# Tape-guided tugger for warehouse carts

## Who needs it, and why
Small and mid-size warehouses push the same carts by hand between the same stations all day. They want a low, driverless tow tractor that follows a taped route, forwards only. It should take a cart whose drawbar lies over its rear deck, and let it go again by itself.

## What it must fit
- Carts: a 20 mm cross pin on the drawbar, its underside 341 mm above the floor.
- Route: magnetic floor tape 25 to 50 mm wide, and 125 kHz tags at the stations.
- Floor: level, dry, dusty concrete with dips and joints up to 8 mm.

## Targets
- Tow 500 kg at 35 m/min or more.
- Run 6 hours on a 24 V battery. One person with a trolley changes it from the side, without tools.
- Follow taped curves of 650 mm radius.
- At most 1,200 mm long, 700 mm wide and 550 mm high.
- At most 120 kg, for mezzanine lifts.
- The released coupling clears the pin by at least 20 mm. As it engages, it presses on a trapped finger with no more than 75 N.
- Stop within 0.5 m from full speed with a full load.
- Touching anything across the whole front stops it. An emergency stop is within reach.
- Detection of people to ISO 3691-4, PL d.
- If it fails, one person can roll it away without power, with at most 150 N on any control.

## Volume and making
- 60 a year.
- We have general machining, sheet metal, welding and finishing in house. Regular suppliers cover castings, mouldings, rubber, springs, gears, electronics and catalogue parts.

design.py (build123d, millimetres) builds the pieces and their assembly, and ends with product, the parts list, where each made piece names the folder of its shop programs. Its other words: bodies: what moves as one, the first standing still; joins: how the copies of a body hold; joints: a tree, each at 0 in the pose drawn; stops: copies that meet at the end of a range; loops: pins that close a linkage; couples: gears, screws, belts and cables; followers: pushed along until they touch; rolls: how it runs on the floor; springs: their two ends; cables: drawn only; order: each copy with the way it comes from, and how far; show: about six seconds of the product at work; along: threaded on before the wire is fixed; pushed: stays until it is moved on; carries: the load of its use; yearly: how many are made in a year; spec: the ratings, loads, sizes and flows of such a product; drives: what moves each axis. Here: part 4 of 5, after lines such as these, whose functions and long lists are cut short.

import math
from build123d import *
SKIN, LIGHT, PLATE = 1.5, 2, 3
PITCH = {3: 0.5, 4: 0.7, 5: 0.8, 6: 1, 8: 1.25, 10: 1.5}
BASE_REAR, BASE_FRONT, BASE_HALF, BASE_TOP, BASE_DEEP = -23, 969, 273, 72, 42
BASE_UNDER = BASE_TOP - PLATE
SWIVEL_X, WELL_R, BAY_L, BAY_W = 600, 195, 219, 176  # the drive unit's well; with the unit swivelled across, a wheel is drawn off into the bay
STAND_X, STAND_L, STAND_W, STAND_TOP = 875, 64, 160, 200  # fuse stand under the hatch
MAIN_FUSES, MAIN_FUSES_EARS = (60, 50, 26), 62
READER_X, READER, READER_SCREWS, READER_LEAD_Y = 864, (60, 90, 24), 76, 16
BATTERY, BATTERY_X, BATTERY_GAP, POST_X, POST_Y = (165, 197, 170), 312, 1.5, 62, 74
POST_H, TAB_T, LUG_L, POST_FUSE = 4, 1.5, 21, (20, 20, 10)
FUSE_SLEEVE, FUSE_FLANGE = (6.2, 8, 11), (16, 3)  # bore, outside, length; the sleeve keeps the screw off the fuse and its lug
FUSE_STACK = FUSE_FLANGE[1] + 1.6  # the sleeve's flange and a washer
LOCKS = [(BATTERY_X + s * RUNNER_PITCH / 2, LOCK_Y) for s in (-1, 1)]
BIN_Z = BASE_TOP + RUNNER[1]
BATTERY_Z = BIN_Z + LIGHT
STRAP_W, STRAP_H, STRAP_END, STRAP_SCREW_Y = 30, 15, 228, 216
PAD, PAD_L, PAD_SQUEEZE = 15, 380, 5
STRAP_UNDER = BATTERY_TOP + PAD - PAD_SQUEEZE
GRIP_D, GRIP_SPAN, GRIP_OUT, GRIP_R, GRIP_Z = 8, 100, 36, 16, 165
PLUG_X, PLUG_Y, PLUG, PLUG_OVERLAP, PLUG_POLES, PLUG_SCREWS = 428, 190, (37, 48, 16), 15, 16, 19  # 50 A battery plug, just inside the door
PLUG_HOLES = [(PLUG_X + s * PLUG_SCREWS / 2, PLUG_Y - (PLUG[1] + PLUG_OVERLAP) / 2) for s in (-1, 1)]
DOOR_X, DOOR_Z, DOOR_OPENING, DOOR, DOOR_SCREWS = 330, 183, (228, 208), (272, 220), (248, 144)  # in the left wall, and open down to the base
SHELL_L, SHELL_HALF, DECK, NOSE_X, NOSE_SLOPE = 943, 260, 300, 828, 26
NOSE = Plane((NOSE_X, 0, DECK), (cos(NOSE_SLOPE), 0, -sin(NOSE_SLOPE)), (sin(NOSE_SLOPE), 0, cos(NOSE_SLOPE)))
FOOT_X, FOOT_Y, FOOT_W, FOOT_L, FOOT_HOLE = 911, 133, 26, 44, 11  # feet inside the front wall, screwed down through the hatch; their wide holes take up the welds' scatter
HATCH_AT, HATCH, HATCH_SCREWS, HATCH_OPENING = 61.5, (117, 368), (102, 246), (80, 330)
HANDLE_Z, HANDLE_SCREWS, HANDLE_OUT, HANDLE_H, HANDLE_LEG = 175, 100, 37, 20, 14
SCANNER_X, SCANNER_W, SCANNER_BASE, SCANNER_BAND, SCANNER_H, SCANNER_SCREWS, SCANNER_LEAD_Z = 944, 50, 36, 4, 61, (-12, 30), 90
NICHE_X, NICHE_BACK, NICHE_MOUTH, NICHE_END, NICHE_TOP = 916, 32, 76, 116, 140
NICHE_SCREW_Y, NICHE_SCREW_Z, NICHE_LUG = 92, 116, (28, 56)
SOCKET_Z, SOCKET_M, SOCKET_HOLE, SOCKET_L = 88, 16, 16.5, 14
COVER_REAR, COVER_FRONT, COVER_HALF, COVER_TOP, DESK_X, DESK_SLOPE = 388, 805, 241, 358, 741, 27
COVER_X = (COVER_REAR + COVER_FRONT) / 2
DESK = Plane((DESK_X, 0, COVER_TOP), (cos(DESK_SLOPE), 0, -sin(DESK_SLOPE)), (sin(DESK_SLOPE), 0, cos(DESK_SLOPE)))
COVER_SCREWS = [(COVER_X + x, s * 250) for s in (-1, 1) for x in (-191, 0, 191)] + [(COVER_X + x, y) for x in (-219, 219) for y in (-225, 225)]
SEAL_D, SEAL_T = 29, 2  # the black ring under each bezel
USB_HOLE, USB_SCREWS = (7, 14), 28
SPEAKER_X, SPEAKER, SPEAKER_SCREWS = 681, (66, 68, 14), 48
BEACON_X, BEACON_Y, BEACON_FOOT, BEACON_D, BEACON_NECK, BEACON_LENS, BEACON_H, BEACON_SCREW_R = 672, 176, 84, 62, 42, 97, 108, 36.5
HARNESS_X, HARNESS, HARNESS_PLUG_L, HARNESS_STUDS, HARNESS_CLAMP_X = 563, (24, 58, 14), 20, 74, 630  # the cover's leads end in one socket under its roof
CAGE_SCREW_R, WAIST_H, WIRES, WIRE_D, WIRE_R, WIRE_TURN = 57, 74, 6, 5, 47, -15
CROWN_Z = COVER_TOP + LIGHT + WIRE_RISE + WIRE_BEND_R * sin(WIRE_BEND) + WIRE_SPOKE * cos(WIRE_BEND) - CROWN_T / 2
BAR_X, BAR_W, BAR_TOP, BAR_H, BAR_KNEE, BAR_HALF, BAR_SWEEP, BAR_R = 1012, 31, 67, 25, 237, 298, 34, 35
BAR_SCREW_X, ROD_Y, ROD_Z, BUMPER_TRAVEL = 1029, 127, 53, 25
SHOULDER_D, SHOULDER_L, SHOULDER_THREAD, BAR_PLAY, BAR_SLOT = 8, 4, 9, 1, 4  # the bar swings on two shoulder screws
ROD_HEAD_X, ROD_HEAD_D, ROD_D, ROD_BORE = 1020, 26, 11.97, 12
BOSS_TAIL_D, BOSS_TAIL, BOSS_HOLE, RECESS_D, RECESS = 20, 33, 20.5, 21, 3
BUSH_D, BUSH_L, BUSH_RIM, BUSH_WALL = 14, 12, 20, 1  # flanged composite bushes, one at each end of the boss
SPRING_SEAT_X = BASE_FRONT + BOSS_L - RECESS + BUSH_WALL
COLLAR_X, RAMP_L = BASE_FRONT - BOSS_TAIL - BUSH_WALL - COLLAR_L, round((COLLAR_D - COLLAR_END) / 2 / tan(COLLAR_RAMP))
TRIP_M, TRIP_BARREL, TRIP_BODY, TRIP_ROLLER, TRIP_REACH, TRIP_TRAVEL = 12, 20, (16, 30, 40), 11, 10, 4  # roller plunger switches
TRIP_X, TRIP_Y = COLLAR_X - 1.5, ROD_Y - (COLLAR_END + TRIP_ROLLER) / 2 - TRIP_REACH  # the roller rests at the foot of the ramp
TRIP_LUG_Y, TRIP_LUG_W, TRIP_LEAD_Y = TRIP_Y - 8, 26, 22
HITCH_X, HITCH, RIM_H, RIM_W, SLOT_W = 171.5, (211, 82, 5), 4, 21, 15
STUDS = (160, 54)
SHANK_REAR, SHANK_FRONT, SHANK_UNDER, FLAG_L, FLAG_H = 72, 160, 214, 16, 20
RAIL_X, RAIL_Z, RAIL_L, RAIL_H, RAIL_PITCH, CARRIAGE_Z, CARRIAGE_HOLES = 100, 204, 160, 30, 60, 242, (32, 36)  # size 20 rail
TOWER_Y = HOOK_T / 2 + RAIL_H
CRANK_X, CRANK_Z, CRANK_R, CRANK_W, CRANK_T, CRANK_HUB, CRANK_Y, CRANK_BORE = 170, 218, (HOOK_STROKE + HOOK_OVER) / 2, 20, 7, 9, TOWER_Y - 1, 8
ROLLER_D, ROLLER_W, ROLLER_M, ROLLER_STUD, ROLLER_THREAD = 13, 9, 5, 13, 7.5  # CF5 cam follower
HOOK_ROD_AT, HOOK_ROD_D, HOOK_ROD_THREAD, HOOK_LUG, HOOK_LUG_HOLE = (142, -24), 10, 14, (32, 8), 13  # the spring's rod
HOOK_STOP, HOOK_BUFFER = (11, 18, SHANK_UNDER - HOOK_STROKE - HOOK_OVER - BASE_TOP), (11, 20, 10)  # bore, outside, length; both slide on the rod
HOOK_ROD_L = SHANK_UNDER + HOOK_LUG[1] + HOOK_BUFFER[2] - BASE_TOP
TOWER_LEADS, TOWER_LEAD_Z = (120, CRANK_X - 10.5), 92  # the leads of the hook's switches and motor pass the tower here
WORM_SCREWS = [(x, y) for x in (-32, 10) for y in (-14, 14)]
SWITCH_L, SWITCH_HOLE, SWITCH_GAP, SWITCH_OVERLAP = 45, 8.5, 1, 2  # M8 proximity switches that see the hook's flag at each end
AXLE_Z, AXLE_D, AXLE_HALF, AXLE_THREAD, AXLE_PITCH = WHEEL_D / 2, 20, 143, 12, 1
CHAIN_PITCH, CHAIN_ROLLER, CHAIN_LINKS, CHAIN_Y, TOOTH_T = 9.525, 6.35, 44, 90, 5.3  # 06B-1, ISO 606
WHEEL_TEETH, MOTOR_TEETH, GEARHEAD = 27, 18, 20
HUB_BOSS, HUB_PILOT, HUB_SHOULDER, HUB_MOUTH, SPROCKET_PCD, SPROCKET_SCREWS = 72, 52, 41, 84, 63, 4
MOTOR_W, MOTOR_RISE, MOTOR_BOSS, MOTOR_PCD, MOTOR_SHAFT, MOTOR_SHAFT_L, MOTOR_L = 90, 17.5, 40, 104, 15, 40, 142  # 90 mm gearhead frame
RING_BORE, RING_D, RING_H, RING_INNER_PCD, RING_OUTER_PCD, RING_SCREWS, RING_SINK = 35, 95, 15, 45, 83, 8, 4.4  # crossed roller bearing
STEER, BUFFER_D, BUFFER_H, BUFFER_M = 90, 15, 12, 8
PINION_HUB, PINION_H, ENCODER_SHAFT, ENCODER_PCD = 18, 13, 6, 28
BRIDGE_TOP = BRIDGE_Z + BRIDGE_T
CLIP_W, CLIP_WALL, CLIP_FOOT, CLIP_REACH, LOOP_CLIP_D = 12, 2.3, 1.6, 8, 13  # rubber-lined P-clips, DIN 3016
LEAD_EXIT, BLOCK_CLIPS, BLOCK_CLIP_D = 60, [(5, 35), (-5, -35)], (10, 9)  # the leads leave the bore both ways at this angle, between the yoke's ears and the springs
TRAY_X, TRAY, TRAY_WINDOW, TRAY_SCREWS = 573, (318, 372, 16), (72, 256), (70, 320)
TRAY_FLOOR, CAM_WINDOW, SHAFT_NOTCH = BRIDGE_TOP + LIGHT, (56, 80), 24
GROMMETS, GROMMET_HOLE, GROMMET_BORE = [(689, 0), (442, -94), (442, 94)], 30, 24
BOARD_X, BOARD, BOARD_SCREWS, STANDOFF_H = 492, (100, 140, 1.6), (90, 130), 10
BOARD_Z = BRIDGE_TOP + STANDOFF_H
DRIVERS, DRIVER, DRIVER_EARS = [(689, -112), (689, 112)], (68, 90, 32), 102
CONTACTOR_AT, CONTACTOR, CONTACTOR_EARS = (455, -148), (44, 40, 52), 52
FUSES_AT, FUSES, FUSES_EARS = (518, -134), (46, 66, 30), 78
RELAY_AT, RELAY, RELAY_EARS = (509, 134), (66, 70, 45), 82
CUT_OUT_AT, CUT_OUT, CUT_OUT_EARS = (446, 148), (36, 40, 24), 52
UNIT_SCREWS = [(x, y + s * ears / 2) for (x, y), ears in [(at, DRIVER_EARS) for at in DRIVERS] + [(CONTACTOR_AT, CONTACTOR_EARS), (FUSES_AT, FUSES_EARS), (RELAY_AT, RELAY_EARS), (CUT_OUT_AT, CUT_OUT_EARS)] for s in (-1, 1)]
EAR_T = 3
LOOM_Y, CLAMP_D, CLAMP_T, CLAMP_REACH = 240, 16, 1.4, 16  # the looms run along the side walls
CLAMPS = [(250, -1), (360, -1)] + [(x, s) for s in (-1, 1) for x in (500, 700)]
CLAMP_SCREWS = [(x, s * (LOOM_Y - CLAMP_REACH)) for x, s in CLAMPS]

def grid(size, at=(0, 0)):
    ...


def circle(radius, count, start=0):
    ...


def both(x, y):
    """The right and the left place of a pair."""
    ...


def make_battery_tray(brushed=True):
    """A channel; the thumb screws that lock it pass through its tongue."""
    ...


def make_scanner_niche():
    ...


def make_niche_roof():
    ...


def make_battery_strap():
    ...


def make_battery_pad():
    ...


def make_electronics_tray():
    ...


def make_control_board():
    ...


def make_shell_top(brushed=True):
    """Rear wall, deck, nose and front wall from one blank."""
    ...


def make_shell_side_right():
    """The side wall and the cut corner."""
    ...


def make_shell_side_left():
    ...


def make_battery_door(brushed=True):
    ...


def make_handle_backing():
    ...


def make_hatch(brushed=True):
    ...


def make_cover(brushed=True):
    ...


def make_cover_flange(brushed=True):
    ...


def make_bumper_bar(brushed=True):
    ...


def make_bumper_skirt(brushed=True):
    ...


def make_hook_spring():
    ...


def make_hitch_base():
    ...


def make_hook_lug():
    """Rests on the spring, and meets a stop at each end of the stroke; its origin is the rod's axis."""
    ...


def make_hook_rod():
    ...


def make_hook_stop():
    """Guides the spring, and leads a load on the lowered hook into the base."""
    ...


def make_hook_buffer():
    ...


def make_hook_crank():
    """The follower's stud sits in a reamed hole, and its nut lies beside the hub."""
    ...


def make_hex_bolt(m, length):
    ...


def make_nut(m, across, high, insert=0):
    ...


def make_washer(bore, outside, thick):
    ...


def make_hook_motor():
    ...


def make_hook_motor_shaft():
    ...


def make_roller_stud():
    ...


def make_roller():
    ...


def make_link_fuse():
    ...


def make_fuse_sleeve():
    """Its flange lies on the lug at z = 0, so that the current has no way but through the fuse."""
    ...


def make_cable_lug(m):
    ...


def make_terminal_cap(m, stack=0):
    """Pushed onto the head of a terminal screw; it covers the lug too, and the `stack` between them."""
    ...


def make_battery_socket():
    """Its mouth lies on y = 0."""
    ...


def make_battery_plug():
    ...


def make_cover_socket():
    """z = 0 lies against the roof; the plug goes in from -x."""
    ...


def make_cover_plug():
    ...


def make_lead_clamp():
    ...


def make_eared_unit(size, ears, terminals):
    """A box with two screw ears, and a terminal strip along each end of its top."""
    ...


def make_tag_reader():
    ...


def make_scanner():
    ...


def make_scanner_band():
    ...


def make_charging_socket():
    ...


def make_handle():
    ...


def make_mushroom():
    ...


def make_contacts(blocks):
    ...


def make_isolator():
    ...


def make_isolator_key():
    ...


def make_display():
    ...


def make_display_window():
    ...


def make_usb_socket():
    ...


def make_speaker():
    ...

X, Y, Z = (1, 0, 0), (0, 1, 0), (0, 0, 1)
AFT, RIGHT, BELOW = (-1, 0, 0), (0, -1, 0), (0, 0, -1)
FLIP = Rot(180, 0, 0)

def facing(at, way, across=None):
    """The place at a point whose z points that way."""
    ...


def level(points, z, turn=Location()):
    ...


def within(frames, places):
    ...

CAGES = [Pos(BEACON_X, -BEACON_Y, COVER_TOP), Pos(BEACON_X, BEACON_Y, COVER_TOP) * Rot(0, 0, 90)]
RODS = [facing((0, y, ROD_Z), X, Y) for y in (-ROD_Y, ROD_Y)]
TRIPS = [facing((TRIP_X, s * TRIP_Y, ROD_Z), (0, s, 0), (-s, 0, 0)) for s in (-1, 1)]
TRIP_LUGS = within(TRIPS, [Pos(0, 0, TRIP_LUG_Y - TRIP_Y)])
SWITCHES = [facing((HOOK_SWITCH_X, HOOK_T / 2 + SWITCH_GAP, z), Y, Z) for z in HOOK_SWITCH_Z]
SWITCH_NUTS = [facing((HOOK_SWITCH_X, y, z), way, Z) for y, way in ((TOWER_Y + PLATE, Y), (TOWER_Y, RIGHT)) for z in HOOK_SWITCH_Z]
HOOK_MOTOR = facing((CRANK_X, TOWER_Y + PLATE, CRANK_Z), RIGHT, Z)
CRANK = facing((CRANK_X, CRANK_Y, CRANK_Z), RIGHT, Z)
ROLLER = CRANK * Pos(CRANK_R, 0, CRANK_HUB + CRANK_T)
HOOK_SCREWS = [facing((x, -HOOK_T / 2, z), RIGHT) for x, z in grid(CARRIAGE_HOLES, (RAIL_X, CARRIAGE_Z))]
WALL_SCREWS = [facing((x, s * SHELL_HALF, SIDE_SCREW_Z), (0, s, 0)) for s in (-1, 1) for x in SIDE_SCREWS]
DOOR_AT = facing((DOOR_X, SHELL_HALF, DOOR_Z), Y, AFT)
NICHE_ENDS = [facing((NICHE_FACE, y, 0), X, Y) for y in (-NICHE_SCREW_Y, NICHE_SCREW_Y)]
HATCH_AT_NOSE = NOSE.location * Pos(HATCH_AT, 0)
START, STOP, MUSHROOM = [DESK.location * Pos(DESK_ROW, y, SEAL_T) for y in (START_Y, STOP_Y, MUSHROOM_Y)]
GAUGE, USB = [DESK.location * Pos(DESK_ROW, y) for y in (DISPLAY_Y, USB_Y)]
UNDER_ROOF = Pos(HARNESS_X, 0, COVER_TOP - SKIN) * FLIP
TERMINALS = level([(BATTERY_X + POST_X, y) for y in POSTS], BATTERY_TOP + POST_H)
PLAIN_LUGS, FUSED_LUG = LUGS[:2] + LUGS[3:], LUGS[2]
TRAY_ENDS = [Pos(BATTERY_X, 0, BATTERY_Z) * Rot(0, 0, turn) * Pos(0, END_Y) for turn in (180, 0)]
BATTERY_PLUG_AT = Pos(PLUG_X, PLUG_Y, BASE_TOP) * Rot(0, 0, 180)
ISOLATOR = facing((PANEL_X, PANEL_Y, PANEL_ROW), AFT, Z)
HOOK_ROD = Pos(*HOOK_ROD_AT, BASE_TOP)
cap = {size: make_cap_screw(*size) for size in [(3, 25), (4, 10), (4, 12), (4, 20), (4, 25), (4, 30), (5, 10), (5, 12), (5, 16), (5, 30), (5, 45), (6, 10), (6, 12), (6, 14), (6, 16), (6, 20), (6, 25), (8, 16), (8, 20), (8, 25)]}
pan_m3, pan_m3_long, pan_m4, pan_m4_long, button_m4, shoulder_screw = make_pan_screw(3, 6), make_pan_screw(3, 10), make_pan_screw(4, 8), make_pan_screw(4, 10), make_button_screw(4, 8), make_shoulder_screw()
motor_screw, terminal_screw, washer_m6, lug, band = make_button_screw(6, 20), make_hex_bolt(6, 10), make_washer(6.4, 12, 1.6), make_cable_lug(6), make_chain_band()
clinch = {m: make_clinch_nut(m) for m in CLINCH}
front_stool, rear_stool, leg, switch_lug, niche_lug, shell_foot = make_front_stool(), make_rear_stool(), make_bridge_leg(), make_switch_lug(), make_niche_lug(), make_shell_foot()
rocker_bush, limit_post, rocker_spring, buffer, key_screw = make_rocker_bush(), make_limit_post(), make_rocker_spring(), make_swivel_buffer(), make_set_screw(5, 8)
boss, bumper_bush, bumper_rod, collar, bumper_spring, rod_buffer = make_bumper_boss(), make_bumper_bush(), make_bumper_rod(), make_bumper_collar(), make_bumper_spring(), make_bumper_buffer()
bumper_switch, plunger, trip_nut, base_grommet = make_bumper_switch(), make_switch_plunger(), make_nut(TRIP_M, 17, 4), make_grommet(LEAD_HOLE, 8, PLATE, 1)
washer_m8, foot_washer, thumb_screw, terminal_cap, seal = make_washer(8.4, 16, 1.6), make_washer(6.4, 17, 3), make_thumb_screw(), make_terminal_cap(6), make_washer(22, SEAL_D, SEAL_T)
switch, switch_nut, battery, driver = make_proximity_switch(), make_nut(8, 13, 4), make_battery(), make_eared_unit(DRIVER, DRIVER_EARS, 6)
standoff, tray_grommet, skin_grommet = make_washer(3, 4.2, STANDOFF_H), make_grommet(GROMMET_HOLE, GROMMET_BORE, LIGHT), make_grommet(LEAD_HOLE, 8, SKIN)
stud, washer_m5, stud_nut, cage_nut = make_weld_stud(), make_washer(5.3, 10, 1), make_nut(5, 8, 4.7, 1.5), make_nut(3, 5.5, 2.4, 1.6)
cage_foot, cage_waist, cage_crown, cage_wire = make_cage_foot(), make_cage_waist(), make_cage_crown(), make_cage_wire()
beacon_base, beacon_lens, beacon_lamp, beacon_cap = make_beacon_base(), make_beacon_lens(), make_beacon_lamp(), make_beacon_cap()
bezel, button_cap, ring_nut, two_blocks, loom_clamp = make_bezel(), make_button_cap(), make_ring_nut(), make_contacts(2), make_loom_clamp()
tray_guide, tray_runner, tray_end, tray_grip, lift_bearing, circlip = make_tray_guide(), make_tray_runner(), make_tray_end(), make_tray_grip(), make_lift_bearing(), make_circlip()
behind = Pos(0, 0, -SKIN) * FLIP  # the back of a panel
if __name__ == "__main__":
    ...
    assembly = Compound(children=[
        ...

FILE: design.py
        Pos(*HOOK_ROD_AT, SHANK_UNDER) * make_hook_lug(),  # Hook lug-1
        HOOK_ROD * make_hook_rod(),  # Hook rod-1
        HOOK_ROD * make_hook_stop(),  # Hook stop-1
        HOOK_ROD * make_hook_spring(),  # Hook spring-1
        HOOK_ROD * Pos(0, 0, HOOK_ROD_L - HOOK_BUFFER[2]) * make_hook_buffer(),  # Hook buffer-1
        HOOK_ROD * Pos(0, 0, HOOK_ROD_L) * make_washer(6.4, 18, 1.6),  # Buffer washer-1
        *[HOOK_ROD * at * cap[6, 12] for at in (Pos(0, 0, -PLATE) * FLIP, Pos(0, 0, HOOK_ROD_L + 1.6))],  # Hook rod screw, thread lock
        *[at * washer_m5 for at in HOOK_SCREWS],  # Hook washer
        *[at * Pos(0, 0, 1) * cap[5, 16] for at in HOOK_SCREWS],  # Hook screw, thread lock
        HOOK_MOTOR * make_hook_motor(),  # Hook motor-1
        HOOK_MOTOR * make_hook_motor_shaft(),  # Hook motor shaft-1
        *[HOOK_MOTOR * at * button_m4 for at in level(WORM_SCREWS, PLATE)],  # Hook motor screw, thread lock
        CRANK * make_hook_crank(),  # Hook crank-1
        CRANK * facing((0, CRANK_BORE / 2 + 7, CRANK_HUB / 2), Y) * key_screw,  # Crank set screw, thread lock-1
        ROLLER * make_roller_stud(),  # Cam follower stud-1
        ROLLER * Pos(0, 0, 0.6) * make_roller(),  # Cam follower roller-1
        ROLLER * Pos(0, 0, -CRANK_T) * FLIP * stud_nut,  # Cam follower nut-1
        *[at * switch for at in SWITCHES],  # Hook limit switch
        *[at * switch_nut for at in SWITCH_NUTS],  # Switch nut

        *[Pos(x, 0) * at * turn * bumper_bush for x, turn in [(SPRING_SEAT_X - BUSH_WALL, Location()), (BASE_FRONT - BOSS_TAIL, FLIP)] for at in RODS],  # Bumper bush
        *[Pos(SPRING_SEAT_X, 0) * at * bumper_spring for at in RODS],  # Bumper spring
        *[Pos(ROD_HEAD_X, 0) * at * FLIP * rod_buffer for at in RODS],  # Bumper buffer
        *[Pos(ROD_HEAD_X, 0) * at * bumper_rod for at in RODS],  # Bumper rod
        *[Pos(COLLAR_X, 0) * at * collar for at in RODS],  # Bumper collar
        *[Pos(COLLAR_X, 0) * at * FLIP * cap[6, 25] for at in RODS],  # Collar screw, thread lock
        Pos(BAR_X, 0, BAR_TOP - PLATE) * make_bumper_bar(),  # Bumper bar-1
        Pos(BAR_X, 0, BAR_TOP - BAR_H) * make_bumper_skirt(),  # Bumper skirt-1
        *[at * shoulder_screw for at in level(both(BAR_SCREW_X, ROD_Y), BAR_TOP - PLATE)],  # Bumper screw, thread lock
        *[at * bumper_switch for at in TRIPS],  # Bumper switch
        *[at * plunger for at in TRIPS],  # Bumper switch plunger
        *[at * trip_nut for at in within(TRIP_LUGS, [FLIP]) + within(TRIP_LUGS, [Pos(0, 0, PLATE)])],  # Bumper switch nut
        *[at * base_grommet for at in level(both(TRIP_X, TRIP_LEAD_Y), BASE_UNDER) + [facing((x, TOWER_Y, TOWER_LEAD_Z), Y) for x in TOWER_LEADS]],  # Base grommet

        Pos(BATTERY_X, 0, BIN_Z) * make_battery_tray(),  # Battery tray-1
        *[at * tray_end for at in TRAY_ENDS],  # Tray end
        *[at * facing((0, LIGHT, GRIP_Z - BATTERY_Z), Y, X) * tray_grip for at in TRAY_ENDS],  # Tray grip
        *[at * thumb_screw for at in level(LOCKS, BATTERY_Z)],  # Tray lock screw
        *[at * clinch[5] for at in level(LOCKS, BASE_UNDER, FLIP)],  # Tray lock nut
        *[at * battery for at in level(both(BATTERY_X, (BATTERY[1] + BATTERY_GAP) / 2), BATTERY_Z)],  # Battery
        *[at * lug for at in PLAIN_LUGS],  # Cable lug
        *[at * Pos(0, 0, TAB_T) * terminal_screw for at in PLAIN_LUGS],  # Terminal screw
        *[at * terminal_cap for at in PLAIN_LUGS],  # Terminal cap
        TERMINALS[2] * make_link_fuse(),  # Link fuse-1
        FUSED_LUG * make_cable_lug(8),  # Link fuse lug-1
        FUSED_LUG * Pos(0, 0, TAB_T) * make_fuse_sleeve(),  # Link fuse sleeve-1
        FUSED_LUG * Pos(0, 0, TAB_T + FUSE_FLANGE[1]) * washer_m6,  # Link fuse washer-1
        FUSED_LUG * Pos(0, 0, TAB_T + FUSE_STACK) * make_hex_bolt(6, 25),  # Link fuse screw-1
        FUSED_LUG * make_terminal_cap(8, FUSE_STACK),  # Link fuse cap-1
        BATTERY_PLUG_AT * make_battery_socket(),  # Battery socket-1
        BATTERY_PLUG_AT * make_battery_plug(),  # Battery plug-1
        *[at * cap[3, 25] for at in level(PLUG_HOLES, BASE_TOP + PLUG[2])],  # Battery socket screw
        *[at * cage_nut for at in level(PLUG_HOLES, BASE_UNDER, FLIP)],  # Battery socket nut
        Pos(BATTERY_X, 0, STRAP_UNDER) * make_battery_strap(),  # Battery strap-1
        Pos(BATTERY_X, 0, STRAP_UNDER - PAD) * make_battery_pad(),  # Battery pad-1
        *[at * clinch[6] for at in level(both(BATTERY_X, STRAP_SCREW_Y), STRAP_UNDER - LIGHT, FLIP)],  # Strap nut
        *[at * cap[6, 12] for at in level(both(BATTERY_X, STRAP_SCREW_Y), STRAP_UNDER + LIGHT)],  # Strap screw
        ISOLATOR * make_isolator(),  # Isolator-1
        ISOLATOR * make_isolator_key(),  # Isolator key-1
        ISOLATOR * ring_nut,  # Isolator nut-1
        Pos(STAND_X, 0, STAND_TOP) * make_eared_unit(MAIN_FUSES, MAIN_FUSES_EARS, 2),  # Main fuse-1
        *[at * clinch[4] for at in level(both(STAND_X, MAIN_FUSES_EARS / 2), STAND_TOP - LIGHT, FLIP)],  # Fuse nut
        *[at * pan_m4 for at in level(both(STAND_X, MAIN_FUSES_EARS / 2), STAND_TOP + EAR_T)],  # Fuse screw
        Pos(READER_X, 0, BASE_UNDER) * make_tag_reader(),  # Tag reader-1
        *[at * clinch[4] for at in level(both(READER_X, READER_SCREWS / 2), BASE_TOP)],  # Reader nut
        *[at * cap[4, 30] for at in level(both(READER_X, READER_SCREWS / 2), BASE_UNDER - READER[2], FLIP)],  # Reader screw
        Location() * make_scanner_niche(),  # Scanner niche-1
        Pos(0, 0, NICHE_TOP) * make_niche_roof(),  # Niche roof-1
        *[at * Pos(0, NICHE_SCREW_Z) * pan_m4 for at in NICHE_ENDS],  # Niche screw, thread lock
        NICHE_ENDS[0] * Pos(0, SOCKET_Z) * make_charging_socket(),  # Charging socket-1
        NICHE_ENDS[0] * Pos(0, SOCKET_Z, -SKIN - PLATE) * FLIP * make_nut(SOCKET_M, 19, 2.8),  # Charging socket nut-1
        Pos(SCANNER_X, 0, BASE_TOP) * make_scanner(),  # Laser scanner-1
        Pos(SCANNER_X, 0, BASE_TOP + SCANNER_BASE) * make_scanner_band(),  # Laser scanner band-1
        *[at * cap[4, 12] for at in level(both(SCANNER_X + SCANNER_SCREWS[0], SCANNER_SCREWS[1] / 2), BASE_UNDER, FLIP)],  # Scanner screw
        *[Pos(x, s * LOOM_Y, BASE_TOP) * Rot(0, 0, -90 * s) * loom_clamp for x, s in CLAMPS],  # Loom clamp
        *[at * clinch[4] for at in level(CLAMP_SCREWS, BASE_UNDER, FLIP)],  # Clamp nut
        *[at * pan_m4_long for at in level(CLAMP_SCREWS, BASE_TOP + 2 * CLAMP_T)],  # Clamp screw

        Location() * make_electronics_tray(),  # Electronics tray-1
        *[at * cap[5, 12] for at in level(grid(TRAY_SCREWS, (SWIVEL_X, 0)), TRAY_FLOOR)],  # Tray screw, thread lock
        *[at * tray_grommet for at in level(GROMMETS, BRIDGE_TOP)],  # Tray grommet
        *[at * clinch[4] for at in level(UNIT_SCREWS, BRIDGE_TOP, FLIP)],  # Tray nut
        *[at * standoff for at in level(grid(BOARD_SCREWS, (BOARD_X, 0)), BRIDGE_TOP)],  # Board standoff
        Pos(BOARD_X, 0, BOARD_Z) * make_control_board(),  # Control board-1
        *[at * pan_m3 for at in level(grid(BOARD_SCREWS, (BOARD_X, 0)), BOARD_Z + BOARD[2])],  # Board screw
        *[at * driver for at in level(DRIVERS, TRAY_FLOOR)],  # Motor driver
        Pos(*CONTACTOR_AT, TRAY_FLOOR) * make_eared_unit(CONTACTOR, CONTACTOR_EARS, 2),  # Contactor-1
        Pos(*FUSES_AT, TRAY_FLOOR) * make_eared_unit(FUSES, FUSES_EARS, 4),  # Fuse block-1
        Pos(*RELAY_AT, TRAY_FLOOR) * make_eared_unit(RELAY, RELAY_EARS, 6),  # Safety relay-1
        Pos(*CUT_OUT_AT, TRAY_FLOOR) * make_eared_unit(CUT_OUT, CUT_OUT_EARS, 2),  # Battery cut-out-1
        *[at * pan_m4 for at in level(UNIT_SCREWS, TRAY_FLOOR + EAR_T)],  # Unit screw

        Location() * make_shell_top(),  # Shell top-1
        Location() * make_shell_side_right(),  # Shell side right-1
        Location() * make_shell_side_left(),  # Shell side left-1
        *[at * shell_foot for at in level(both(SHELL_L - SKIN, FOOT_Y), BASE_TOP)],  # Shell foot
        *[at * clinch[6] for at in level(both(FOOT_X, FOOT_Y), BASE_UNDER, FLIP)],  # Foot nut
        *[at * foot_washer for at in level(both(FOOT_X, FOOT_Y), BASE_TOP + PLATE)],  # Foot washer
        *[at * cap[6, 14] for at in level(both(FOOT_X, FOOT_Y), BASE_TOP + PLATE + 3)],  # Foot screw, thread lock
        *[at * washer_m6 for at in WALL_SCREWS],  # Shell washer
        *[at * Pos(0, 0, 1.6) * cap[6, 10] for at in WALL_SCREWS],  # Shell screw, thread lock
        DOOR_AT * make_battery_door(),  # Battery door-1
        *[DOOR_AT * at * behind * clinch[5] for at in level(grid(DOOR_SCREWS), 0)],  # Door nut
        *[DOOR_AT * at * thumb_screw for at in level(grid(DOOR_SCREWS), SKIN)],  # Door screw
        facing((SHELL_L, 0, HANDLE_Z), X, Y) * make_handle(),  # Handle-1
        facing((SHELL_L - SKIN, 0, HANDLE_Z), AFT, Y) * make_handle_backing(),  # Handle backing-1
        *[facing((SHELL_L - SKIN - PLATE, y, HANDLE_Z), AFT) * cap[6, 16] for _, y in both(0, HANDLE_SCREWS / 2)],  # Handle screw
        Pos(HITCH_X, 0, DECK) * make_hitch_base(),  # Hitch base-1
        *[at * stud for at in level(grid(STUDS, (HITCH_X, 0)), DECK, FLIP)],  # Hitch stud
        *[at * washer_m5 for at in level(grid(STUDS, (HITCH_X, 0)), DECK - SKIN, FLIP)],  # Hitch washer
        *[at * stud_nut for at in level(grid(STUDS, (HITCH_X, 0)), DECK - SKIN - 1, FLIP)],  # Hitch nut
        HATCH_AT_NOSE * make_hatch(),  # Hatch-1
        *[HATCH_AT_NOSE * at * behind * clinch[4] for at in level(grid(HATCH_SCREWS), 0)],  # Hatch nut
        *[HATCH_AT_NOSE * at * pan_m4 for at in level(grid(HATCH_SCREWS), SKIN)],  # Hatch screw

        Location() * make_cover(),  # Cover-1
        Pos(COVER_X, 0, DECK) * make_cover_flange(),  # Cover flange-1
        *[at * behind * clinch[6] for at in level(COVER_SCREWS, DECK)],  # Deck nut
        *[at * cap[6, 10] for at in level(COVER_SCREWS, DECK + SKIN)],  # Cover screw, thread lock
        *[at * skin_grommet for at in within([*CAGES, Pos(SPEAKER_X, 0, COVER_TOP), facing((NICHE_X, 0, SCANNER_LEAD_Z), X)], [Pos(0, 0, -SKIN)])],  # Lead grommet
        *[at * beacon_base for at in CAGES],  # Beacon base
        *[at * beacon_lamp for at in CAGES],  # Beacon lamp
        CAGES[0] * beacon_lens,  # Green lens-1
        CAGES[1] * beacon_lens,  # Red lens-1
        *[at * beacon_cap for at in CAGES],  # Beacon cap
        *[at * behind * clinch[4] for at in within(CAGES, level(circle(BEACON_SCREW_R, 3), 0))],  # Beacon nut
        *[at * pan_m4_long for at in within(CAGES, level(circle(BEACON_SCREW_R, 3), 4.5))],  # Beacon screw
        *[at * cage_foot for at in CAGES],  # Cage foot
        *[at * Rot(0, 0, WIRE_TURN + 360 * k / WIRES) * Pos(WIRE_R, 0, LIGHT) * cage_wire for at in CAGES for k in range(WIRES)],  # Cage wire
        *[at * Rot(0, 0, WIRE_TURN) * Pos(0, 0, WAIST_H) * cage_waist for at in CAGES],  # Cage waist
        *[at * Pos(0, 0, CROWN_Z - COVER_TOP) * cage_crown for at in CAGES],  # Cage crown
        *[at * pan_m3_long for at in within(CAGES, level(circle(CAGE_SCREW_R, 4), LIGHT))],  # Cage screw
        *[at * behind * cage_nut for at in within(CAGES, level(circle(CAGE_SCREW_R, 4), 0))],  # Cage nut
        Pos(SPEAKER_X, 0, COVER_TOP) * make_speaker(),  # Speaker-1
        *[at * behind * pan_m4_long for at in level(both(SPEAKER_X, SPEAKER_SCREWS / 2), COVER_TOP)],  # Speaker screw
        START * bezel,  # Start button bezel-1
        START * button_cap,  # Start button-1
        START * two_blocks,  # Start button contacts-1
        STOP * bezel,  # Stop button bezel-1
        STOP * button_cap,  # Stop button-1
        STOP * make_contacts(1),  # Stop button contacts-1
        MUSHROOM * bezel,  # Emergency stop bezel-1
        MUSHROOM * make_mushroom(),  # Emergency stop head-1
        MUSHROOM * two_blocks,  # Emergency stop contacts-1
        *[at * FLIP * seal for at in (START, STOP, MUSHROOM)],  # Button seal
        *[at * ring_nut for at in within([START, STOP, MUSHROOM], [Pos(0, 0, -SEAL_T) * behind])],  # Button nut
        GAUGE * make_display(),  # Battery display-1
        GAUGE * make_display_window(),  # Battery display window-1
        USB * Pos(0, 0, -SKIN) * make_usb_socket(),  # Service socket-1
        *[USB * at * pan_m3_long for at in level(both(0, USB_SCREWS / 2), 0)],  # Service socket screw
        UNDER_ROOF * make_cover_socket(),  # Cover socket-1
        UNDER_ROOF * make_cover_plug(),  # Cover plug-1
        *[UNDER_ROOF * at * stud for at in level(both(0, HARNESS_STUDS / 2), 0)],  # Cover stud
        *[UNDER_ROOF * at * washer_m5 for at in level(both(0, HARNESS_STUDS / 2), EAR_T)],  # Cover socket washer
        *[UNDER_ROOF * at * stud_nut for at in level(both(0, HARNESS_STUDS / 2), EAR_T + 1)],  # Cover socket nut
        UNDER_ROOF * Pos(HARNESS_CLAMP_X - HARNESS_X, 0) * make_lead_clamp(),  # Lead clamp-1
    ])


# ---------------------------------------------------------------- the product
def each(name, first, last=None):
    """Copies 1 to first of a piece, or first to last."""
    return [f"{name}-{k}" for k in (range(first, last + 1) if last else range(1, first + 1))]


def made(finish, material, *names):
    return {name: {"folder": name.lower().replace(" ", "_"), "material": material, "finish": finish} for name in names}


def standard(size, *names, finish="zinc steel"):
    return {name: {"bought": size, "finish": finish} for name in names}


def unit(title, material, finish, grams, threads=(), **more):
    return {"bought": title, "material": material, "finish": finish, "grams": grams, **({"threads": list(threads)} if threads else {}), **more}


def thread(d, start, end, male=False, pitch=None):
    return {"male": male, "d": d, "pitch": pitch or PITCH[d], "from": list(start), "to": list(end)}


def holes(d, places, start, end):
    return [thread(d, (x, y, start), (x, y, end)) for x, y in places]


def spot(place, *at):
    return list((place * Pos(*at or (0, 0, 0))).position)


STEEL, DC01, ALLOY, SHEET_ALLOY, TURNING, ACETAL = "mild steel S235", "steel DC01", "aluminium 6061-T6", "aluminium 5052-H32", "free-cutting steel 11SMnPb30", "acetal (POM)"
WHITE, GREY, YELLOW, BLACK, DARK = "#dcdbd3 paint", "#8b8d95 paint", "#f5c60c paint", "#15181a paint", "#1c1c1e plastic"
GEARMOTOR = f"brushless gear motor 24 V 100 W 3000 rpm, {GEARHEAD}:1, with Hall sensors, 0.5 N m brake and plug"
WORM_MOTOR = "self-locking DC worm gear motor 5840, 24 V 0.6 A, 10 rpm, 3.5 N m"
SWIVEL_CASTOR = "plate swivel castor with 75 mm urethane wheel, 100 high, 75 kg"
FIXED_CASTOR = "rigid plate castor with 100 mm urethane wheel, 125 high, 150 kg"
SWIVEL_BEARING = "bolted crossed roller bearing 35 x 95 x 15, static 22.3 kN"
RAIL = f"profile rail and carriage 20, tapped from below, {RAIL_L} long, 17.8 kN"
ENCODER = "absolute magnetic encoder 36 mm, 12 bit, CANopen, 24 V"
FOLLOWER = "needle cam follower CF5, roller 13 x 9, stud M5"
BEACON = "LED beacon lamp 62 mm, 24 V 2 W"
SCANNER = "obstacle laser scanner 24 V 4 W, 5 m, three zones and a fault output, all on while clear"
DISPLAY_UNIT = "LED battery display 24 V, clip-in"
ISOLATOR_UNIT = "battery isolator switch 24 V 100 A, with detent"
START_UNIT, STOP_UNIT = [f"metal-bezel push button 22 mm, flush, spring return, {kind}, 10 A" for kind in ("2 NO", "1 NC")]
TRIP_UNIT = "limit switch with M12 roller plunger, 2 NC, positive opening, IP67"
BATTERY_PLUG = "two-pole battery connector 50 A, keyed, 6 mm2"
COVER_PLUG = "latching plug and flanged socket, 24 poles, 4.2 mm pitch, 5 A"
WELD_STUD = unit("weld stud M5 x 12, ISO 13918 PT, steel 4.8, copper plated", STEEL, "copper plated steel", 1.6, [thread(5, (0, 0, 2), (0, 0, 12), True)])
MUSHROOM_UNIT = "emergency stop button 22 mm, 36 mm head, twist release, 2 NC"
BARREL = [thread(22, (0, 0, -1), (0, 0, -14), True, 1.5)]
RING_NUT = [thread(22, (0, 0, 0), (0, 0, 5), pitch=1.5)]
PROXIMITY_SWITCH = unit("inductive proximity switch M8, two-wire, 24 V, 2 mm", "brass", "nickel", 14, [thread(8, (0, 0, 0), (0, 0, SWITCH_L - 5), True, 1)])
THUMB_SCREW = unit("knurled thumb screw M5 x 10, with collar, head 20 x 11.5", "stainless steel 303", "stainless steel", 15.4, [thread(5, (0, 0, 0), (0, 0, -10), True)])
CIRCLIP = unit("shaft circlip DIN 471 16 x 1, groove 15.2 x 1.1", "spring steel", "blackened steel", 0.8, flexible=True)
GROMMET = unit("open EPDM grommet 24 x 30 x 2", "rubber", "black rubber", 2.3)

PIECES = {
    **made(GREY, STEEL, "Base pan", "Cross tube", "Base rib", "Tray guide", "Front stool", "Rear stool", "Bridge leg", "Hitch tower", "Switch panel", "Fuse stand", "Niche lug",
           "Bumper boss", "Bumper member", "Switch lug", "Battery tray", "Tray end", "Tray grip"),
    **made(WHITE, DC01, "Shell top", "Shell side right", "Shell side left", "Battery door", "Hatch", "Cover", "Cover flange"),
    **made(WHITE, STEEL, "Shell foot"),
    **made(YELLOW, STEEL, "Cage foot", "Cage waist", "Cage crown", "Cage wire", "Bumper bar", "Bumper skirt"),
    **made(BLACK, STEEL, "Hitch base"),
    **made(BLACK, "structural steel S355", "Hook plate", "Hook ledge", "Hook lug"),
    **made(BLACK, DC01, "Scanner niche", "Niche roof"),
    **made("zinc steel", STEEL, "Battery strap", "Shell lug right", "Shell lug left", "Encoder saddle", "Lift bar", "Hook crank", "Handle backing", "Axle block", "Carrier", "Bridge plate"),
    **made("zinc steel", TURNING, "Bumper collar", "Wheel spacer", "Hook rod"),
    **made("zinc steel", "structural steel S355", "Lift shaft", "Lift lever", "Lift cam"),
    **made("brass", "brass C360", "Lift bearing"),
    **made("zinc steel", DC01, "Sensor screen"),
    **made("blackened steel", TURNING, "Limit post", "Swivel post"),
    **made("blackened steel", "steel C45", "Bumper rod", "Wheel hub", "Wheel sprocket"),
    **made("blackened steel", "alloy steel 42CrMo4", "Wheel axle", "Rocker pin"),
    **made("ground steel", "hardened shaft steel", "Guide rod"),
    **made("blackened steel", "spring steel", "Bumper spring", "Rocker spring", "Suspension spring", "Hook spring"),
    **made("aluminium", ALLOY, "Motor plate", "Yoke", "Steering gear"),
    **made("aluminium", SHEET_ALLOY, "Sensor arm", "Chain band", "Chain guard", "Electronics tray", "Loop shelf"),
    **made("white plastic", ACETAL, "Spring seat", "Encoder pinion", "Bore bush", "Hook stop"),
    **made("white plastic", "PA6", "Tray runner"),
    **made("#b4472a plastic", "TPU", "Drive tyre", "Bumper buffer", "Hook buffer"),
    **made("dark grey foam", "foam", "Battery pad"),
    **made("green", "FR4", "Control board"),

    **standard("ISO4762 M3x25", "Battery socket screw"), **standard("ISO4762 M4x10", "Guard screw, thread lock", "Saddle screw, thread lock"), **standard("ISO4762 M4x12", "Scanner screw"),
    **standard("ISO4762 M4x20", "Yoke screw", "Ring screw"),
    **standard("ISO4762 M4x25", "Gear screw"),
    **standard("ISO4762 M4x30", "Tape sensor screw", "Reader screw"),
    **standard("ISO4762 M5x12", "Sprocket screw, thread lock", "Arm screw, thread lock", "Tray screw, thread lock", "Shelf screw, thread lock"),
    **standard("ISO4762 M5x10", "Clip screw, thread lock"), **standard("ISO4762 M5x16", "Hook screw, thread lock"),
    **standard("ISO4762 M5x30", "Cam screw, thread lock"), **standard("ISO4762 M5x45", "Lift bearing screw, thread lock"),
    **standard("ISO4762 M6x10", "Shell screw, thread lock", "Cover screw, thread lock"),
    **standard("ISO4762 M6x12", "Rail screw, thread lock", "Strap screw", "Hook rod screw, thread lock"), **standard("ISO4762 M6x16", "Handle screw", "Ball bush screw, thread lock"),
    **standard("ISO4762 M6x14", "Foot screw, thread lock"),
    **standard("ISO4762 M6x20", "Plate screw, thread lock"),

    **standard("ISO7380 M6x20", "Motor screw, thread lock"), **standard("ISO7380 M6x16", "Knob screw, thread lock"), **standard("ISO4017 M6x25", "Link fuse screw"), **standard("ISO4017 M6x10", "Terminal screw"),
    **standard("ISO4762 M6x25", "Bridge screw", "Collar screw, thread lock"),
    **standard("ISO4762 M8x16", "Castor screw"), **standard("ISO4762 M8x25", "Lug screw"),
    **standard("ISO4762 M8x20", "Guide rod screw, thread lock"),
    **standard("ISO7045 M3x6", "Encoder screw, thread lock", "Board screw"),
    **standard("ISO7045 M4x8", "Fuse screw", "Niche screw, thread lock", "Unit screw", "Hatch screw", "Screen screw, thread lock"),
    **standard("ISO7045 M3x10", "Cage screw", "Service socket screw"), **standard("ISO7045 M4x10", "Beacon screw", "Clamp screw", "Speaker screw"),
    **standard("ISO7380 M4x8", "Hook motor screw, thread lock"),
    **standard("ISO4026 M3x6", "Pinion set screw"), **standard("ISO4026 M5x8", "Crank set screw, thread lock", "Sprocket set screw, thread lock"),
    **standard("ISO4035 M8x1", "Switch nut", "Lift switch nut"),
    **standard("ISO10511 M3", "Cage nut", "Battery socket nut"), **standard("ISO7040 M5", "Hitch nut", "Cam follower nut", "Cover socket nut"), **standard("ISO7040 M8", "Castor nut"),
    **standard("ISO7089 M5", "Hitch washer", "Hook washer", "Cover socket washer"), **standard("ISO7089 M6", "Motor washer", "Shell washer", "Link fuse washer"), **standard("ISO7089 M8", "Lug washer"),
    **standard("CLINCH M4", "Niche nut", "Arm nut", "Fuse nut", "Reader nut", "Tray nut", "Hatch nut", "Beacon nut", "Clamp nut"),
    **standard("CLINCH M5", "Door nut", "Tray lock nut", "Shelf nut"), **standard("CLINCH M6", "Leg nut", "Lug nut", "Strap nut", "Foot nut", "Deck nut"),
    **standard(f"STANDOFF M3x{STANDOFF_H}", "Board standoff"),
    **standard("BEARING 6204", "Wheel bearing inner ring", "Wheel bearing outer ring", finish="ground steel"),

    "Hitch stud": WELD_STUD,
    "Cover stud": WELD_STUD,
    "Axle lock nut": unit("self-locking bearing nut KMK 4, M20x1, 32 x 9", "steel", "zinc steel", 30, [thread(AXLE_D, (0, 0, 0), (0, 0, 9), pitch=AXLE_PITCH)]),
    "Bumper screw, thread lock": unit("shoulder screw M6 with hexagon socket, shoulder 8 x 4, sizes of DIN 923", "steel", "black zinc flake", 6.3, [thread(6, (0, 0, 0), (0, 0, -SHOULDER_THREAD), True)]),
    "Bumper switch nut": unit("hex lock nut M12x1, 17 across flats, 4 high", "brass", "nickel", 4.5, [thread(TRIP_M, (0, 0, 0), (0, 0, 4), pitch=1)]),
    "Door screw": THUMB_SCREW,
    "Tray lock screw": THUMB_SCREW,
    "Lever knob": unit("ball knob DIN 319 C25, M6, black", "phenolic plastic", "polished black plastic", 10.8, holes(6, [(0, 0)], 0, 11)),
    "Buffer washer": unit("large washer ISO7093 M6, 18 x 1.6, zinc steel", "mild steel", "zinc steel", 2.8),
    "Foot washer": unit("thick washer DIN 7349 M6, 17 x 3", "mild steel", "zinc steel", 4.6),
    "Bumper bush": unit("flanged composite bush 12 x 14 x 12, flange 20", "mild steel strip with sintered bronze and PTFE lining", "tin-plated steel", 4.9),
    "Charging socket nut": unit("hex lock nut M16x1.5, 19 across flats, 2.8 high", "brass", "nickel", 3, [thread(SOCKET_M, (0, 0, 0), (0, 0, 2.8), pitch=1.5)]),
    "Rocker circlip": CIRCLIP,
    "Lift circlip": CIRCLIP,
    "Tray grommet": GROMMET,
    "Shelf grommet": GROMMET,
    **{name: unit(f"rubber-lined cable clamp DIN 3016, {d} mm, M5", "mild steel", "zinc steel", grams) for name, d, grams in zip(("Front lead clip", "Rear lead clip", "Loop clip"), (*BLOCK_CLIP_D, LOOP_CLIP_D), (6.5, 6.2, 7.5))},
    "Lead grommet": unit("open EPDM grommet 8 x 12 x 1.5", "rubber", "black rubber", 0.6),
    "Base grommet": unit("push-in EPDM grommet 8 x 12 x 3", "rubber", "black rubber", 0.9),
    "Button seal": unit("panel sealing ring for 22 mm devices, 29 x 22 x 2", "rubber", "black rubber", 0.7),
    "Lead clamp": unit("self-adhesive flat cable clamp, 56 x 6 inside", "PA6", DARK, 7),
    "Loom clamp": unit("nylon cable clamp for a 16 mm bundle, M4", "PA6", DARK, 1.6),
    "Castor plate": unit(SWIVEL_CASTOR, "zinc steel", "zinc steel", 153),
    "Castor fork": unit(SWIVEL_CASTOR, "zinc steel", "zinc steel", 194),
    "Castor wheel": unit(SWIVEL_CASTOR, "rubber", "#b4472a plastic", 87),
    "Rear castor bracket": unit(FIXED_CASTOR, "zinc steel", "zinc steel", 334),
    "Rear wheel": unit(FIXED_CASTOR, "rubber", "#b4472a plastic", 256),
    "Drive gearmotor": unit(GEARMOTOR, "aluminium", "dark grey paint", 3100, holes(6, circle(MOTOR_PCD / 2, 4, 45), 0, -14)),
    "Drive gearmotor shaft": unit(GEARMOTOR, "steel", "steel", 100),
    "Motor sprocket": unit(f"sprocket 06B-1, {MOTOR_TEETH} teeth, hub 43 x 20, bore 15, keyway 5", "steel C45", "steel", 232, [thread(5, (21.5, 0, 13), (9.8, 0, 13))]),
    "Chain": unit(f"roller chain 06B-1, simplex, {CHAIN_LINKS} pitches", "steel", "grey steel", 172),
    "Rocker bush": unit("flanged sintered bush 16 x 22 x 16, flange 28 x 3", "sintered bronze", "bronze", 24),
    "Swivel bearing outer ring": unit(SWIVEL_BEARING, "bearing steel", "ground steel", 371),
    "Swivel bearing inner ring": unit(SWIVEL_BEARING, "bearing steel", "ground steel", 249, holes(4, circle(RING_INNER_PCD / 2, RING_SCREWS), 0, RING_H)),
    "Swivel buffer": unit("steel stop pin with urethane buffer sleeve 15 x 12, stud M8", "steel", "black rubber", 12, [thread(BUFFER_M, (0, 0, 0), (0, 0, -10), True)]),
    "Ball bush": unit("linear ball bush 20 x 40 x 118, triple length, middle flange, two ball sets of 882 N, 1370 N static", "bearing steel", "ground steel", 740),
    "Steering encoder": unit(ENCODER, "aluminium", "dark grey paint", 70, holes(3, circle(ENCODER_PCD / 2, 3, 90), 0, 6)),
    "Steering encoder shaft": unit(ENCODER, "stainless steel", "steel", 6),
    "Tape sensor": unit("magnetic guide sensor 165 mm, CAN, 5 to 30 V, IP64", "ABS", DARK, 200),
    "Hook rail": unit(RAIL, "bearing steel", "ground steel", 354, holes(6, [(k * RAIL_PITCH, 0) for k in (-1, 0, 1)], 0, 10)),
    "Hook carriage": unit(RAIL, "bearing steel", "ground steel", 300, holes(5, grid(CARRIAGE_HOLES[::-1]), RAIL_H, RAIL_H - 6)),
    "Hook motor": unit(WORM_MOTOR, "zinc alloy", "zinc alloy", 390, holes(4, WORM_SCREWS, 0, -6)),
    "Hook motor shaft": unit(WORM_MOTOR, "steel", "steel", 19),
    "Cam follower stud": unit(FOLLOWER, "bearing steel", "ground steel", 5, [thread(ROLLER_M, (0, 0, ROLLER_THREAD - ROLLER_STUD), (0, 0, -ROLLER_STUD), True)]),
    "Cam follower roller": unit(FOLLOWER, "bearing steel", "ground steel", 6),
    "Bumper switch": unit(TRIP_UNIT, "zinc alloy", "dark grey paint", 85, [thread(TRIP_M, (0, 0, 0), (0, 0, -TRIP_BARREL), True, 1)]),
    "Bumper switch plunger": unit(TRIP_UNIT, "stainless steel", "steel", 9),
    "Hook limit switch": PROXIMITY_SWITCH,
    "Lift switch": PROXIMITY_SWITCH,
    "Battery": unit("sealed lead-acid battery 12 V 40 Ah", "ABS", "#2c2f33 plastic", 13000, holes(6, both(POST_X, POST_Y), BATTERY[2] + POST_H, BATTERY[2] + POST_H - 10)),
    "Link fuse": unit("battery post fuse 40 A 58 V, cube with an M8 bore", "ceramic", "grey plastic", 18),
    "Link fuse sleeve": unit("insulating shoulder sleeve for M6, 6.2 x 8 x 11, flange 16 x 3, glass epoxy", "FR4", "#b9c08a plastic", 1.4),
    "Link fuse lug": unit("crimp lug 6 mm2 for M8", "copper", "tin", 5),
    "Link fuse cap": unit("push-on insulating cap for a battery post fuse", "rubber", "black rubber", 4),
    "Terminal cap": unit("push-on insulating cap for an M6 battery terminal", "rubber", "black rubber", 3),
    "Battery socket": unit(BATTERY_PLUG, "PC", "red plastic", 45),
    "Battery plug": unit(BATTERY_PLUG, "PC", "red plastic", 45),
    "Cover socket": unit(COVER_PLUG, "PA6", "white plastic", 22),
    "Cover plug": unit(COVER_PLUG, "PA6", "white plastic", 18),
    "Cable lug": unit("crimp lug 6 mm2 for M6", "copper", "tin", 4),
    "Isolator": unit(ISOLATOR_UNIT, "PA6", DARK, 120, [thread(22, (0, 0, -2), (0, 0, 8), True, 1.5)]),
    "Isolator key": unit(ISOLATOR_UNIT, "PA6", "red plastic", 10),
    "Isolator nut": unit("panel ring nut M22x1.5", "PA6", DARK, 3, RING_NUT),
    "Button nut": unit("panel ring nut M22x1.5", "PA6", "grey plastic", 3, RING_NUT),
    "Main fuse": unit("two-way fuse holder 32 V with common feed, 30 A, 10 A", "PA6", DARK, 95),
    "Tag reader": unit("RFID tag reader 125 kHz, CAN, 24 V", "ABS", "#2f5ea8 plastic", 160),
    "Charging socket": unit("M12 L-coded power socket, 4 poles, touch-safe, 63 V 16 A, M16x1.5", "zinc alloy", DARK, 22, [thread(SOCKET_M, (0, 0, 0), (0, 0, -SOCKET_L), True, 1.5)]),
    "Laser scanner": unit(SCANNER, "PC", "#111113 plastic", 125, holes(4, both(SCANNER_SCREWS[0], SCANNER_SCREWS[1] / 2), 0, 11)),
    "Laser scanner band": unit(SCANNER, "PC", "#d9761c plastic", 5),
    "Motor driver": unit("brushless motor driver 24 V 10 A, 20 A peak, CAN, with safe torque off", "aluminium", "#23405f paint", 250),
    "Contactor": unit("DC contactor 50 A with mirror contact and precharge resistor, coil 24 V with varistor", "PA6", DARK, 190),
    "Fuse block": unit("blade fuse block 32 V, two feeds and minus bar, 15 A, 15 A, 5 A", "PA6", "#3a3a3c plastic", 90),
    "Safety relay": unit("configurable safety relay 24 V, 12 inputs, 4 outputs 3 A, monitored reset and feedback loop", "PA6", "#e8c21a plastic", 250),
    "Battery cut-out": unit("low-voltage cut-out 24 V 10 A, opens at 22 V", "ABS", "#2f5ea8 plastic", 45),
    "Handle": unit("bow handle 100 mm, M6 inserts, polyamide", "PA6-GF30", DARK, 45, holes(6, [(s * HANDLE_SCREWS / 2, 0) for s in (-1, 1)], 0, 14)),
    "Beacon base": unit(BEACON, "ABS", DARK, 70),
    "Beacon lamp": unit(BEACON, "PC", "white plastic", 20),
    "Green lens": unit(BEACON, "PC", "#19d45c clear plastic", 34),
    "Red lens": unit(BEACON, "PC", "#f0213c clear plastic", 34),
    "Beacon cap": unit(BEACON, "ABS", "#2b2c2e plastic", 12),
    "Speaker": unit("melody speaker 24 V 2 W, 68 mm square", "ABS", "#2e3033 plastic", 70, holes(4, both(0, SPEAKER_SCREWS / 2), 0, 10)),
    "Start button bezel": unit(START_UNIT, "zinc alloy", "chrome", 25, BARREL),
    "Start button": unit(START_UNIT, "PC", "#0a8a4c plastic", 2.5),
    "Start button contacts": unit(START_UNIT, "PA6", "grey plastic", 28),
    "Stop button bezel": unit(STOP_UNIT, "zinc alloy", "chrome", 25, BARREL),
    "Stop button": unit(STOP_UNIT, "PC", "#a3243a plastic", 2.5),
    "Stop button contacts": unit(STOP_UNIT, "PA6", "grey plastic", 19),
    "Emergency stop bezel": unit(MUSHROOM_UNIT, "zinc alloy", "chrome", 25, BARREL),
    "Emergency stop head": unit(MUSHROOM_UNIT, "PA6", "#cc1f3a plastic", 14),
    "Emergency stop contacts": unit(MUSHROOM_UNIT, "PA6", "grey plastic", 28),
    "Battery display": unit(DISPLAY_UNIT, "ABS", "#25252f plastic", 16),
    "Battery display window": unit(DISPLAY_UNIT, "PC", "#2a7be0 plastic", 1),
    "Service socket": unit("USB panel socket with serial converter lead", "PVC", DARK, 14, holes(3, both(0, USB_SCREWS / 2), 0, -9)),
}

WELDED_BELOW = ["Cross tube-1", "Base rib-1", *each("Switch lug", 2)]
WELDED_ABOVE = [*each("Front stool", 2), *each("Rear stool", 2), "Hitch tower-1", "Fuse stand-1", "Switch panel-1", *each("Tray guide", 2), *each("Niche lug", 2)]
PRESSED = {"Bridge leg-1": each("Leg nut", 3), "Bridge leg-2": each("Leg nut", 4, 6), "Shell lug right-1": each("Lug nut", 2), "Shell lug left-1": each("Lug nut", 3, 4),
           "Niche lug-1": ["Niche nut-1"], "Niche lug-2": ["Niche nut-2"], "Base pan-1": each("Tray lock nut", 2) + each("Foot nut", 2) + each("Reader nut", 2) + each("Clamp nut", len(CLAMPS)), "Fuse stand-1": each("Fuse nut", 2),
           "Sensor arm-1": each("Arm nut", 4), "Electronics tray-1": each("Tray nut", len(UNIT_SCREWS)) + each("Board standoff", 4),
           "Shell top-1": each("Hatch nut", 4) + each("Deck nut", len(COVER_SCREWS)), "Shell side left-1": each("Door nut", 4), "Cover-1": each("Beacon nut", 6),
           "Axle block-1": each("Rocker bush", 2) + each("Limit post", 2), "Yoke-1": ["Limit post-3", "Swivel post-1"],
           "Bumper boss-1": each("Bumper bush", 4)[::2], "Bumper boss-2": each("Bumper bush", 4)[1::2],
           "Wheel hub-1": each("Wheel bearing outer ring", 2), "Wheel hub-2": each("Wheel bearing outer ring", 3, 4),
           "Tray end-1": ["Strap nut-1"], "Tray end-2": ["Strap nut-2"], "Loop shelf-1": ["Shelf nut-1"], "Steering gear-1": ["Bore bush-1"],
           "Link fuse screw-1": ["Link fuse cap-1"], **{f"Terminal screw-{k}": [f"Terminal cap-{k}"] for k in (1, 2, 3)}}


def share(name, k, count):
    """The copies of a piece that belong to the right (1) or the left (2) of a pair."""
    return each(name, (k - 1) * count + 1, k * count)


def hinge(name, on, at, axis, **more):
    return {"name": name, "type": "hinge", "on": on, "moves": name, "at": list(at), "axis": list(axis), **more}


def slide(name, at, axis, travel, **more):
    return {"name": name, "type": "slide", "on": "frame", "moves": name, "at": list(at), "axis": list(axis), "range": travel, **more}


def put(copies, way=None, travel=60, **more):
    return {"put": [copies] if isinstance(copies, str) else copies, **({"from": list(way), "travel": travel} if way else {}), **more}


def group(name, *steps):
    return {"group": name, "steps": list(steps)}


def back(way):
    return [-v for v in way]


PAIR = [(1, "right", RIGHT), (2, "left", Y)]
LENSES = [(1, "Green lens-1"), (2, "Red lens-1")]
DESK_OUT, NOSE_OUT = list(DESK.z_dir), list(NOSE.z_dir)

BODIES = {
    "frame": ["Base pan-1"],
    "suspension": ["Carrier-1", "Swivel bearing outer ring-1", *each("Ring screw", RING_SCREWS), *each("Swivel buffer", 2), "Encoder saddle-1", *each("Saddle screw, thread lock", 2), "Steering encoder-1", *each("Encoder screw, thread lock", 3),
                   *each("Guide rod", 2), *each("Guide rod screw, thread lock", 4), *each("Spring seat", 2), "Lift bar-1"],
    "swivel": ["Yoke-1", "Swivel bearing inner ring-1", *each("Yoke screw", RING_SCREWS), "Steering gear-1", *each("Gear screw", 4), "Bore bush-1", "Limit post-3", "Swivel post-1", "Rocker pin-1", "Rocker circlip-1", *each("Rocker spring", 2)],
    "encoder": ["Steering encoder shaft-1", "Encoder pinion-1", "Pinion set screw-1"],
    "rocker": ["Axle block-1", *each("Rocker bush", 2), *each("Limit post", 2), *each("Motor plate", 2), *each("Plate screw, thread lock", 8), "Wheel axle-1", *each("Drive gearmotor", 2), *each("Motor screw, thread lock", 6), *each("Motor washer", 6),
               *each("Wheel spacer", 4), *each("Wheel bearing inner ring", 4), *each("Axle lock nut", 2), *each("Chain", 2), *each("Chain band", 2), *each("Chain guard", 2), *each("Guard screw, thread lock", 4),
               "Sensor arm-1", *each("Arm screw, thread lock", 4), *each("Arm nut", 4), "Tape sensor-1", *each("Tape sensor screw", 2), "Sensor screen-1", *each("Screen screw, thread lock", 2),
               "Front lead clip-1", "Rear lead clip-1", *each("Clip screw, thread lock", 2)],
    "lift lever": ["Lift shaft-1", "Lift cam-1", "Cam screw, thread lock-1", "Lift circlip-1", "Lift lever-1", "Lever knob-1", "Knob screw, thread lock-1"],
    **{f"{side} wheel": [f"Wheel hub-{k}", f"Drive tyre-{k}", f"Wheel sprocket-{k}", *share("Sprocket screw, thread lock", k, SPROCKET_SCREWS), *share("Wheel bearing outer ring", k, 2)] for k, side, _ in PAIR},
    **{f"{side} motor": [f"Drive gearmotor shaft-{k}", f"Motor sprocket-{k}", f"Sprocket set screw, thread lock-{k}"] for k, side, _ in PAIR},
    **{f"{side} {body}": [f"{piece}-{k}"] for k, side, _ in PAIR for body, piece in [("castor", "Castor fork"), ("castor wheel", "Castor wheel"), ("rear wheel", "Rear wheel")]},
    "hook": ["Hook plate-1", "Hook ledge-1", "Hook lug-1", "Hook carriage-1", *each("Hook washer", 4), *each("Hook screw, thread lock", 4)],
    "hook crank": ["Hook motor shaft-1", "Hook crank-1", "Crank set screw, thread lock-1", "Cam follower stud-1", "Cam follower nut-1"],
    "cam roller": ["Cam follower roller-1"],
    **{f"{side} bumper rod": [f"Bumper rod-{k}", f"Bumper buffer-{k}", f"Bumper collar-{k}", f"Collar screw, thread lock-{k}", f"Bumper screw, thread lock-{k}"] for k, side, _ in PAIR},
    **{f"{side} bumper switch": [f"Bumper switch plunger-{k}"] for k, side, _ in PAIR},
    "bumper": ["Bumper bar-1", "Bumper skirt-1"],
    "start button": ["Start button-1"], "stop button": ["Stop button-1"], "emergency stop": ["Emergency stop head-1"], "isolator": ["Isolator key-1"],
}

JOINS = [
    *[[copy, "Base pan-1", "weld"] for copy in [*each("Bumper boss", 2), "Bumper member-1", *WELDED_BELOW, *WELDED_ABOVE, *each("Bridge leg", 2)]],  # MAG fillet welds, in a jig
    *[[boss, "Bumper member-1", "weld"] for boss in each("Bumper boss", 2)],
    *[[copy, "Shell top-1", "weld"] for copy in ["Shell side right-1", "Shell side left-1", *each("Shell foot", 2)]],  # TIG corner seams, ground flush; the feet are spot welded
    ["Cover-1", "Cover flange-1", "weld"], ["Bumper skirt-1", "Bumper bar-1", "weld"], ["Niche roof-1", "Scanner niche-1", "weld"],  # stitched from inside, so that nothing bows
    ["Hook ledge-1", "Hook plate-1", "weld"], ["Hook lug-1", "Hook plate-1", "weld"], ["Lift lever-1", "Lift shaft-1", "weld"],
    *[[part, other, "weld"] for k in (1, 2) for part, other in [(f"Tray end-{k}", "Battery tray-1"), (f"Tray grip-{k}", f"Tray end-{k}")]],
    *[[runner, "Base pan-1", "glue"] for runner in each("Tray runner", 2)],  # elastic adhesive
    *[[stud, "Hitch base-1", "weld"] for stud in each("Hitch stud", 4)], *[[stud, "Cover-1", "weld"] for stud in each("Cover stud", 2)],
    *[[wire, f"Cage {ring}-{k}", "weld"] for k in (1, 2) for wire in share("Cage wire", k, WIRES) for ring in ("foot", "waist", "crown")],
    *[[copy, host, "press"] for host, copies in PRESSED.items() for copy in copies],
    *[[f"Drive tyre-{k}", f"Wheel hub-{k}", "glue"] for k in (1, 2)],  # a wheel maker would cast the urethane onto the hub; this is a turned ring, bonded on
    ["Battery pad-1", "Battery strap-1", "glue"], ["Lead clamp-1", "Cover-1", "glue"], *[[f"Bumper buffer-{k}", f"Bumper rod-{k}", "glue"] for k in (1, 2)],
    *[[part, other, "glue"] for k, lens in LENSES for part, other in [(f"Beacon lamp-{k}", f"Beacon base-{k}"), (lens, f"Beacon base-{k}"), (f"Beacon cap-{k}", lens)]],  # the beacons come joined as sold
    ["Battery display window-1", "Battery display-1", "glue"],  # comes joined as sold
    ["Battery display-1", "Cover-1", "snap"],
]
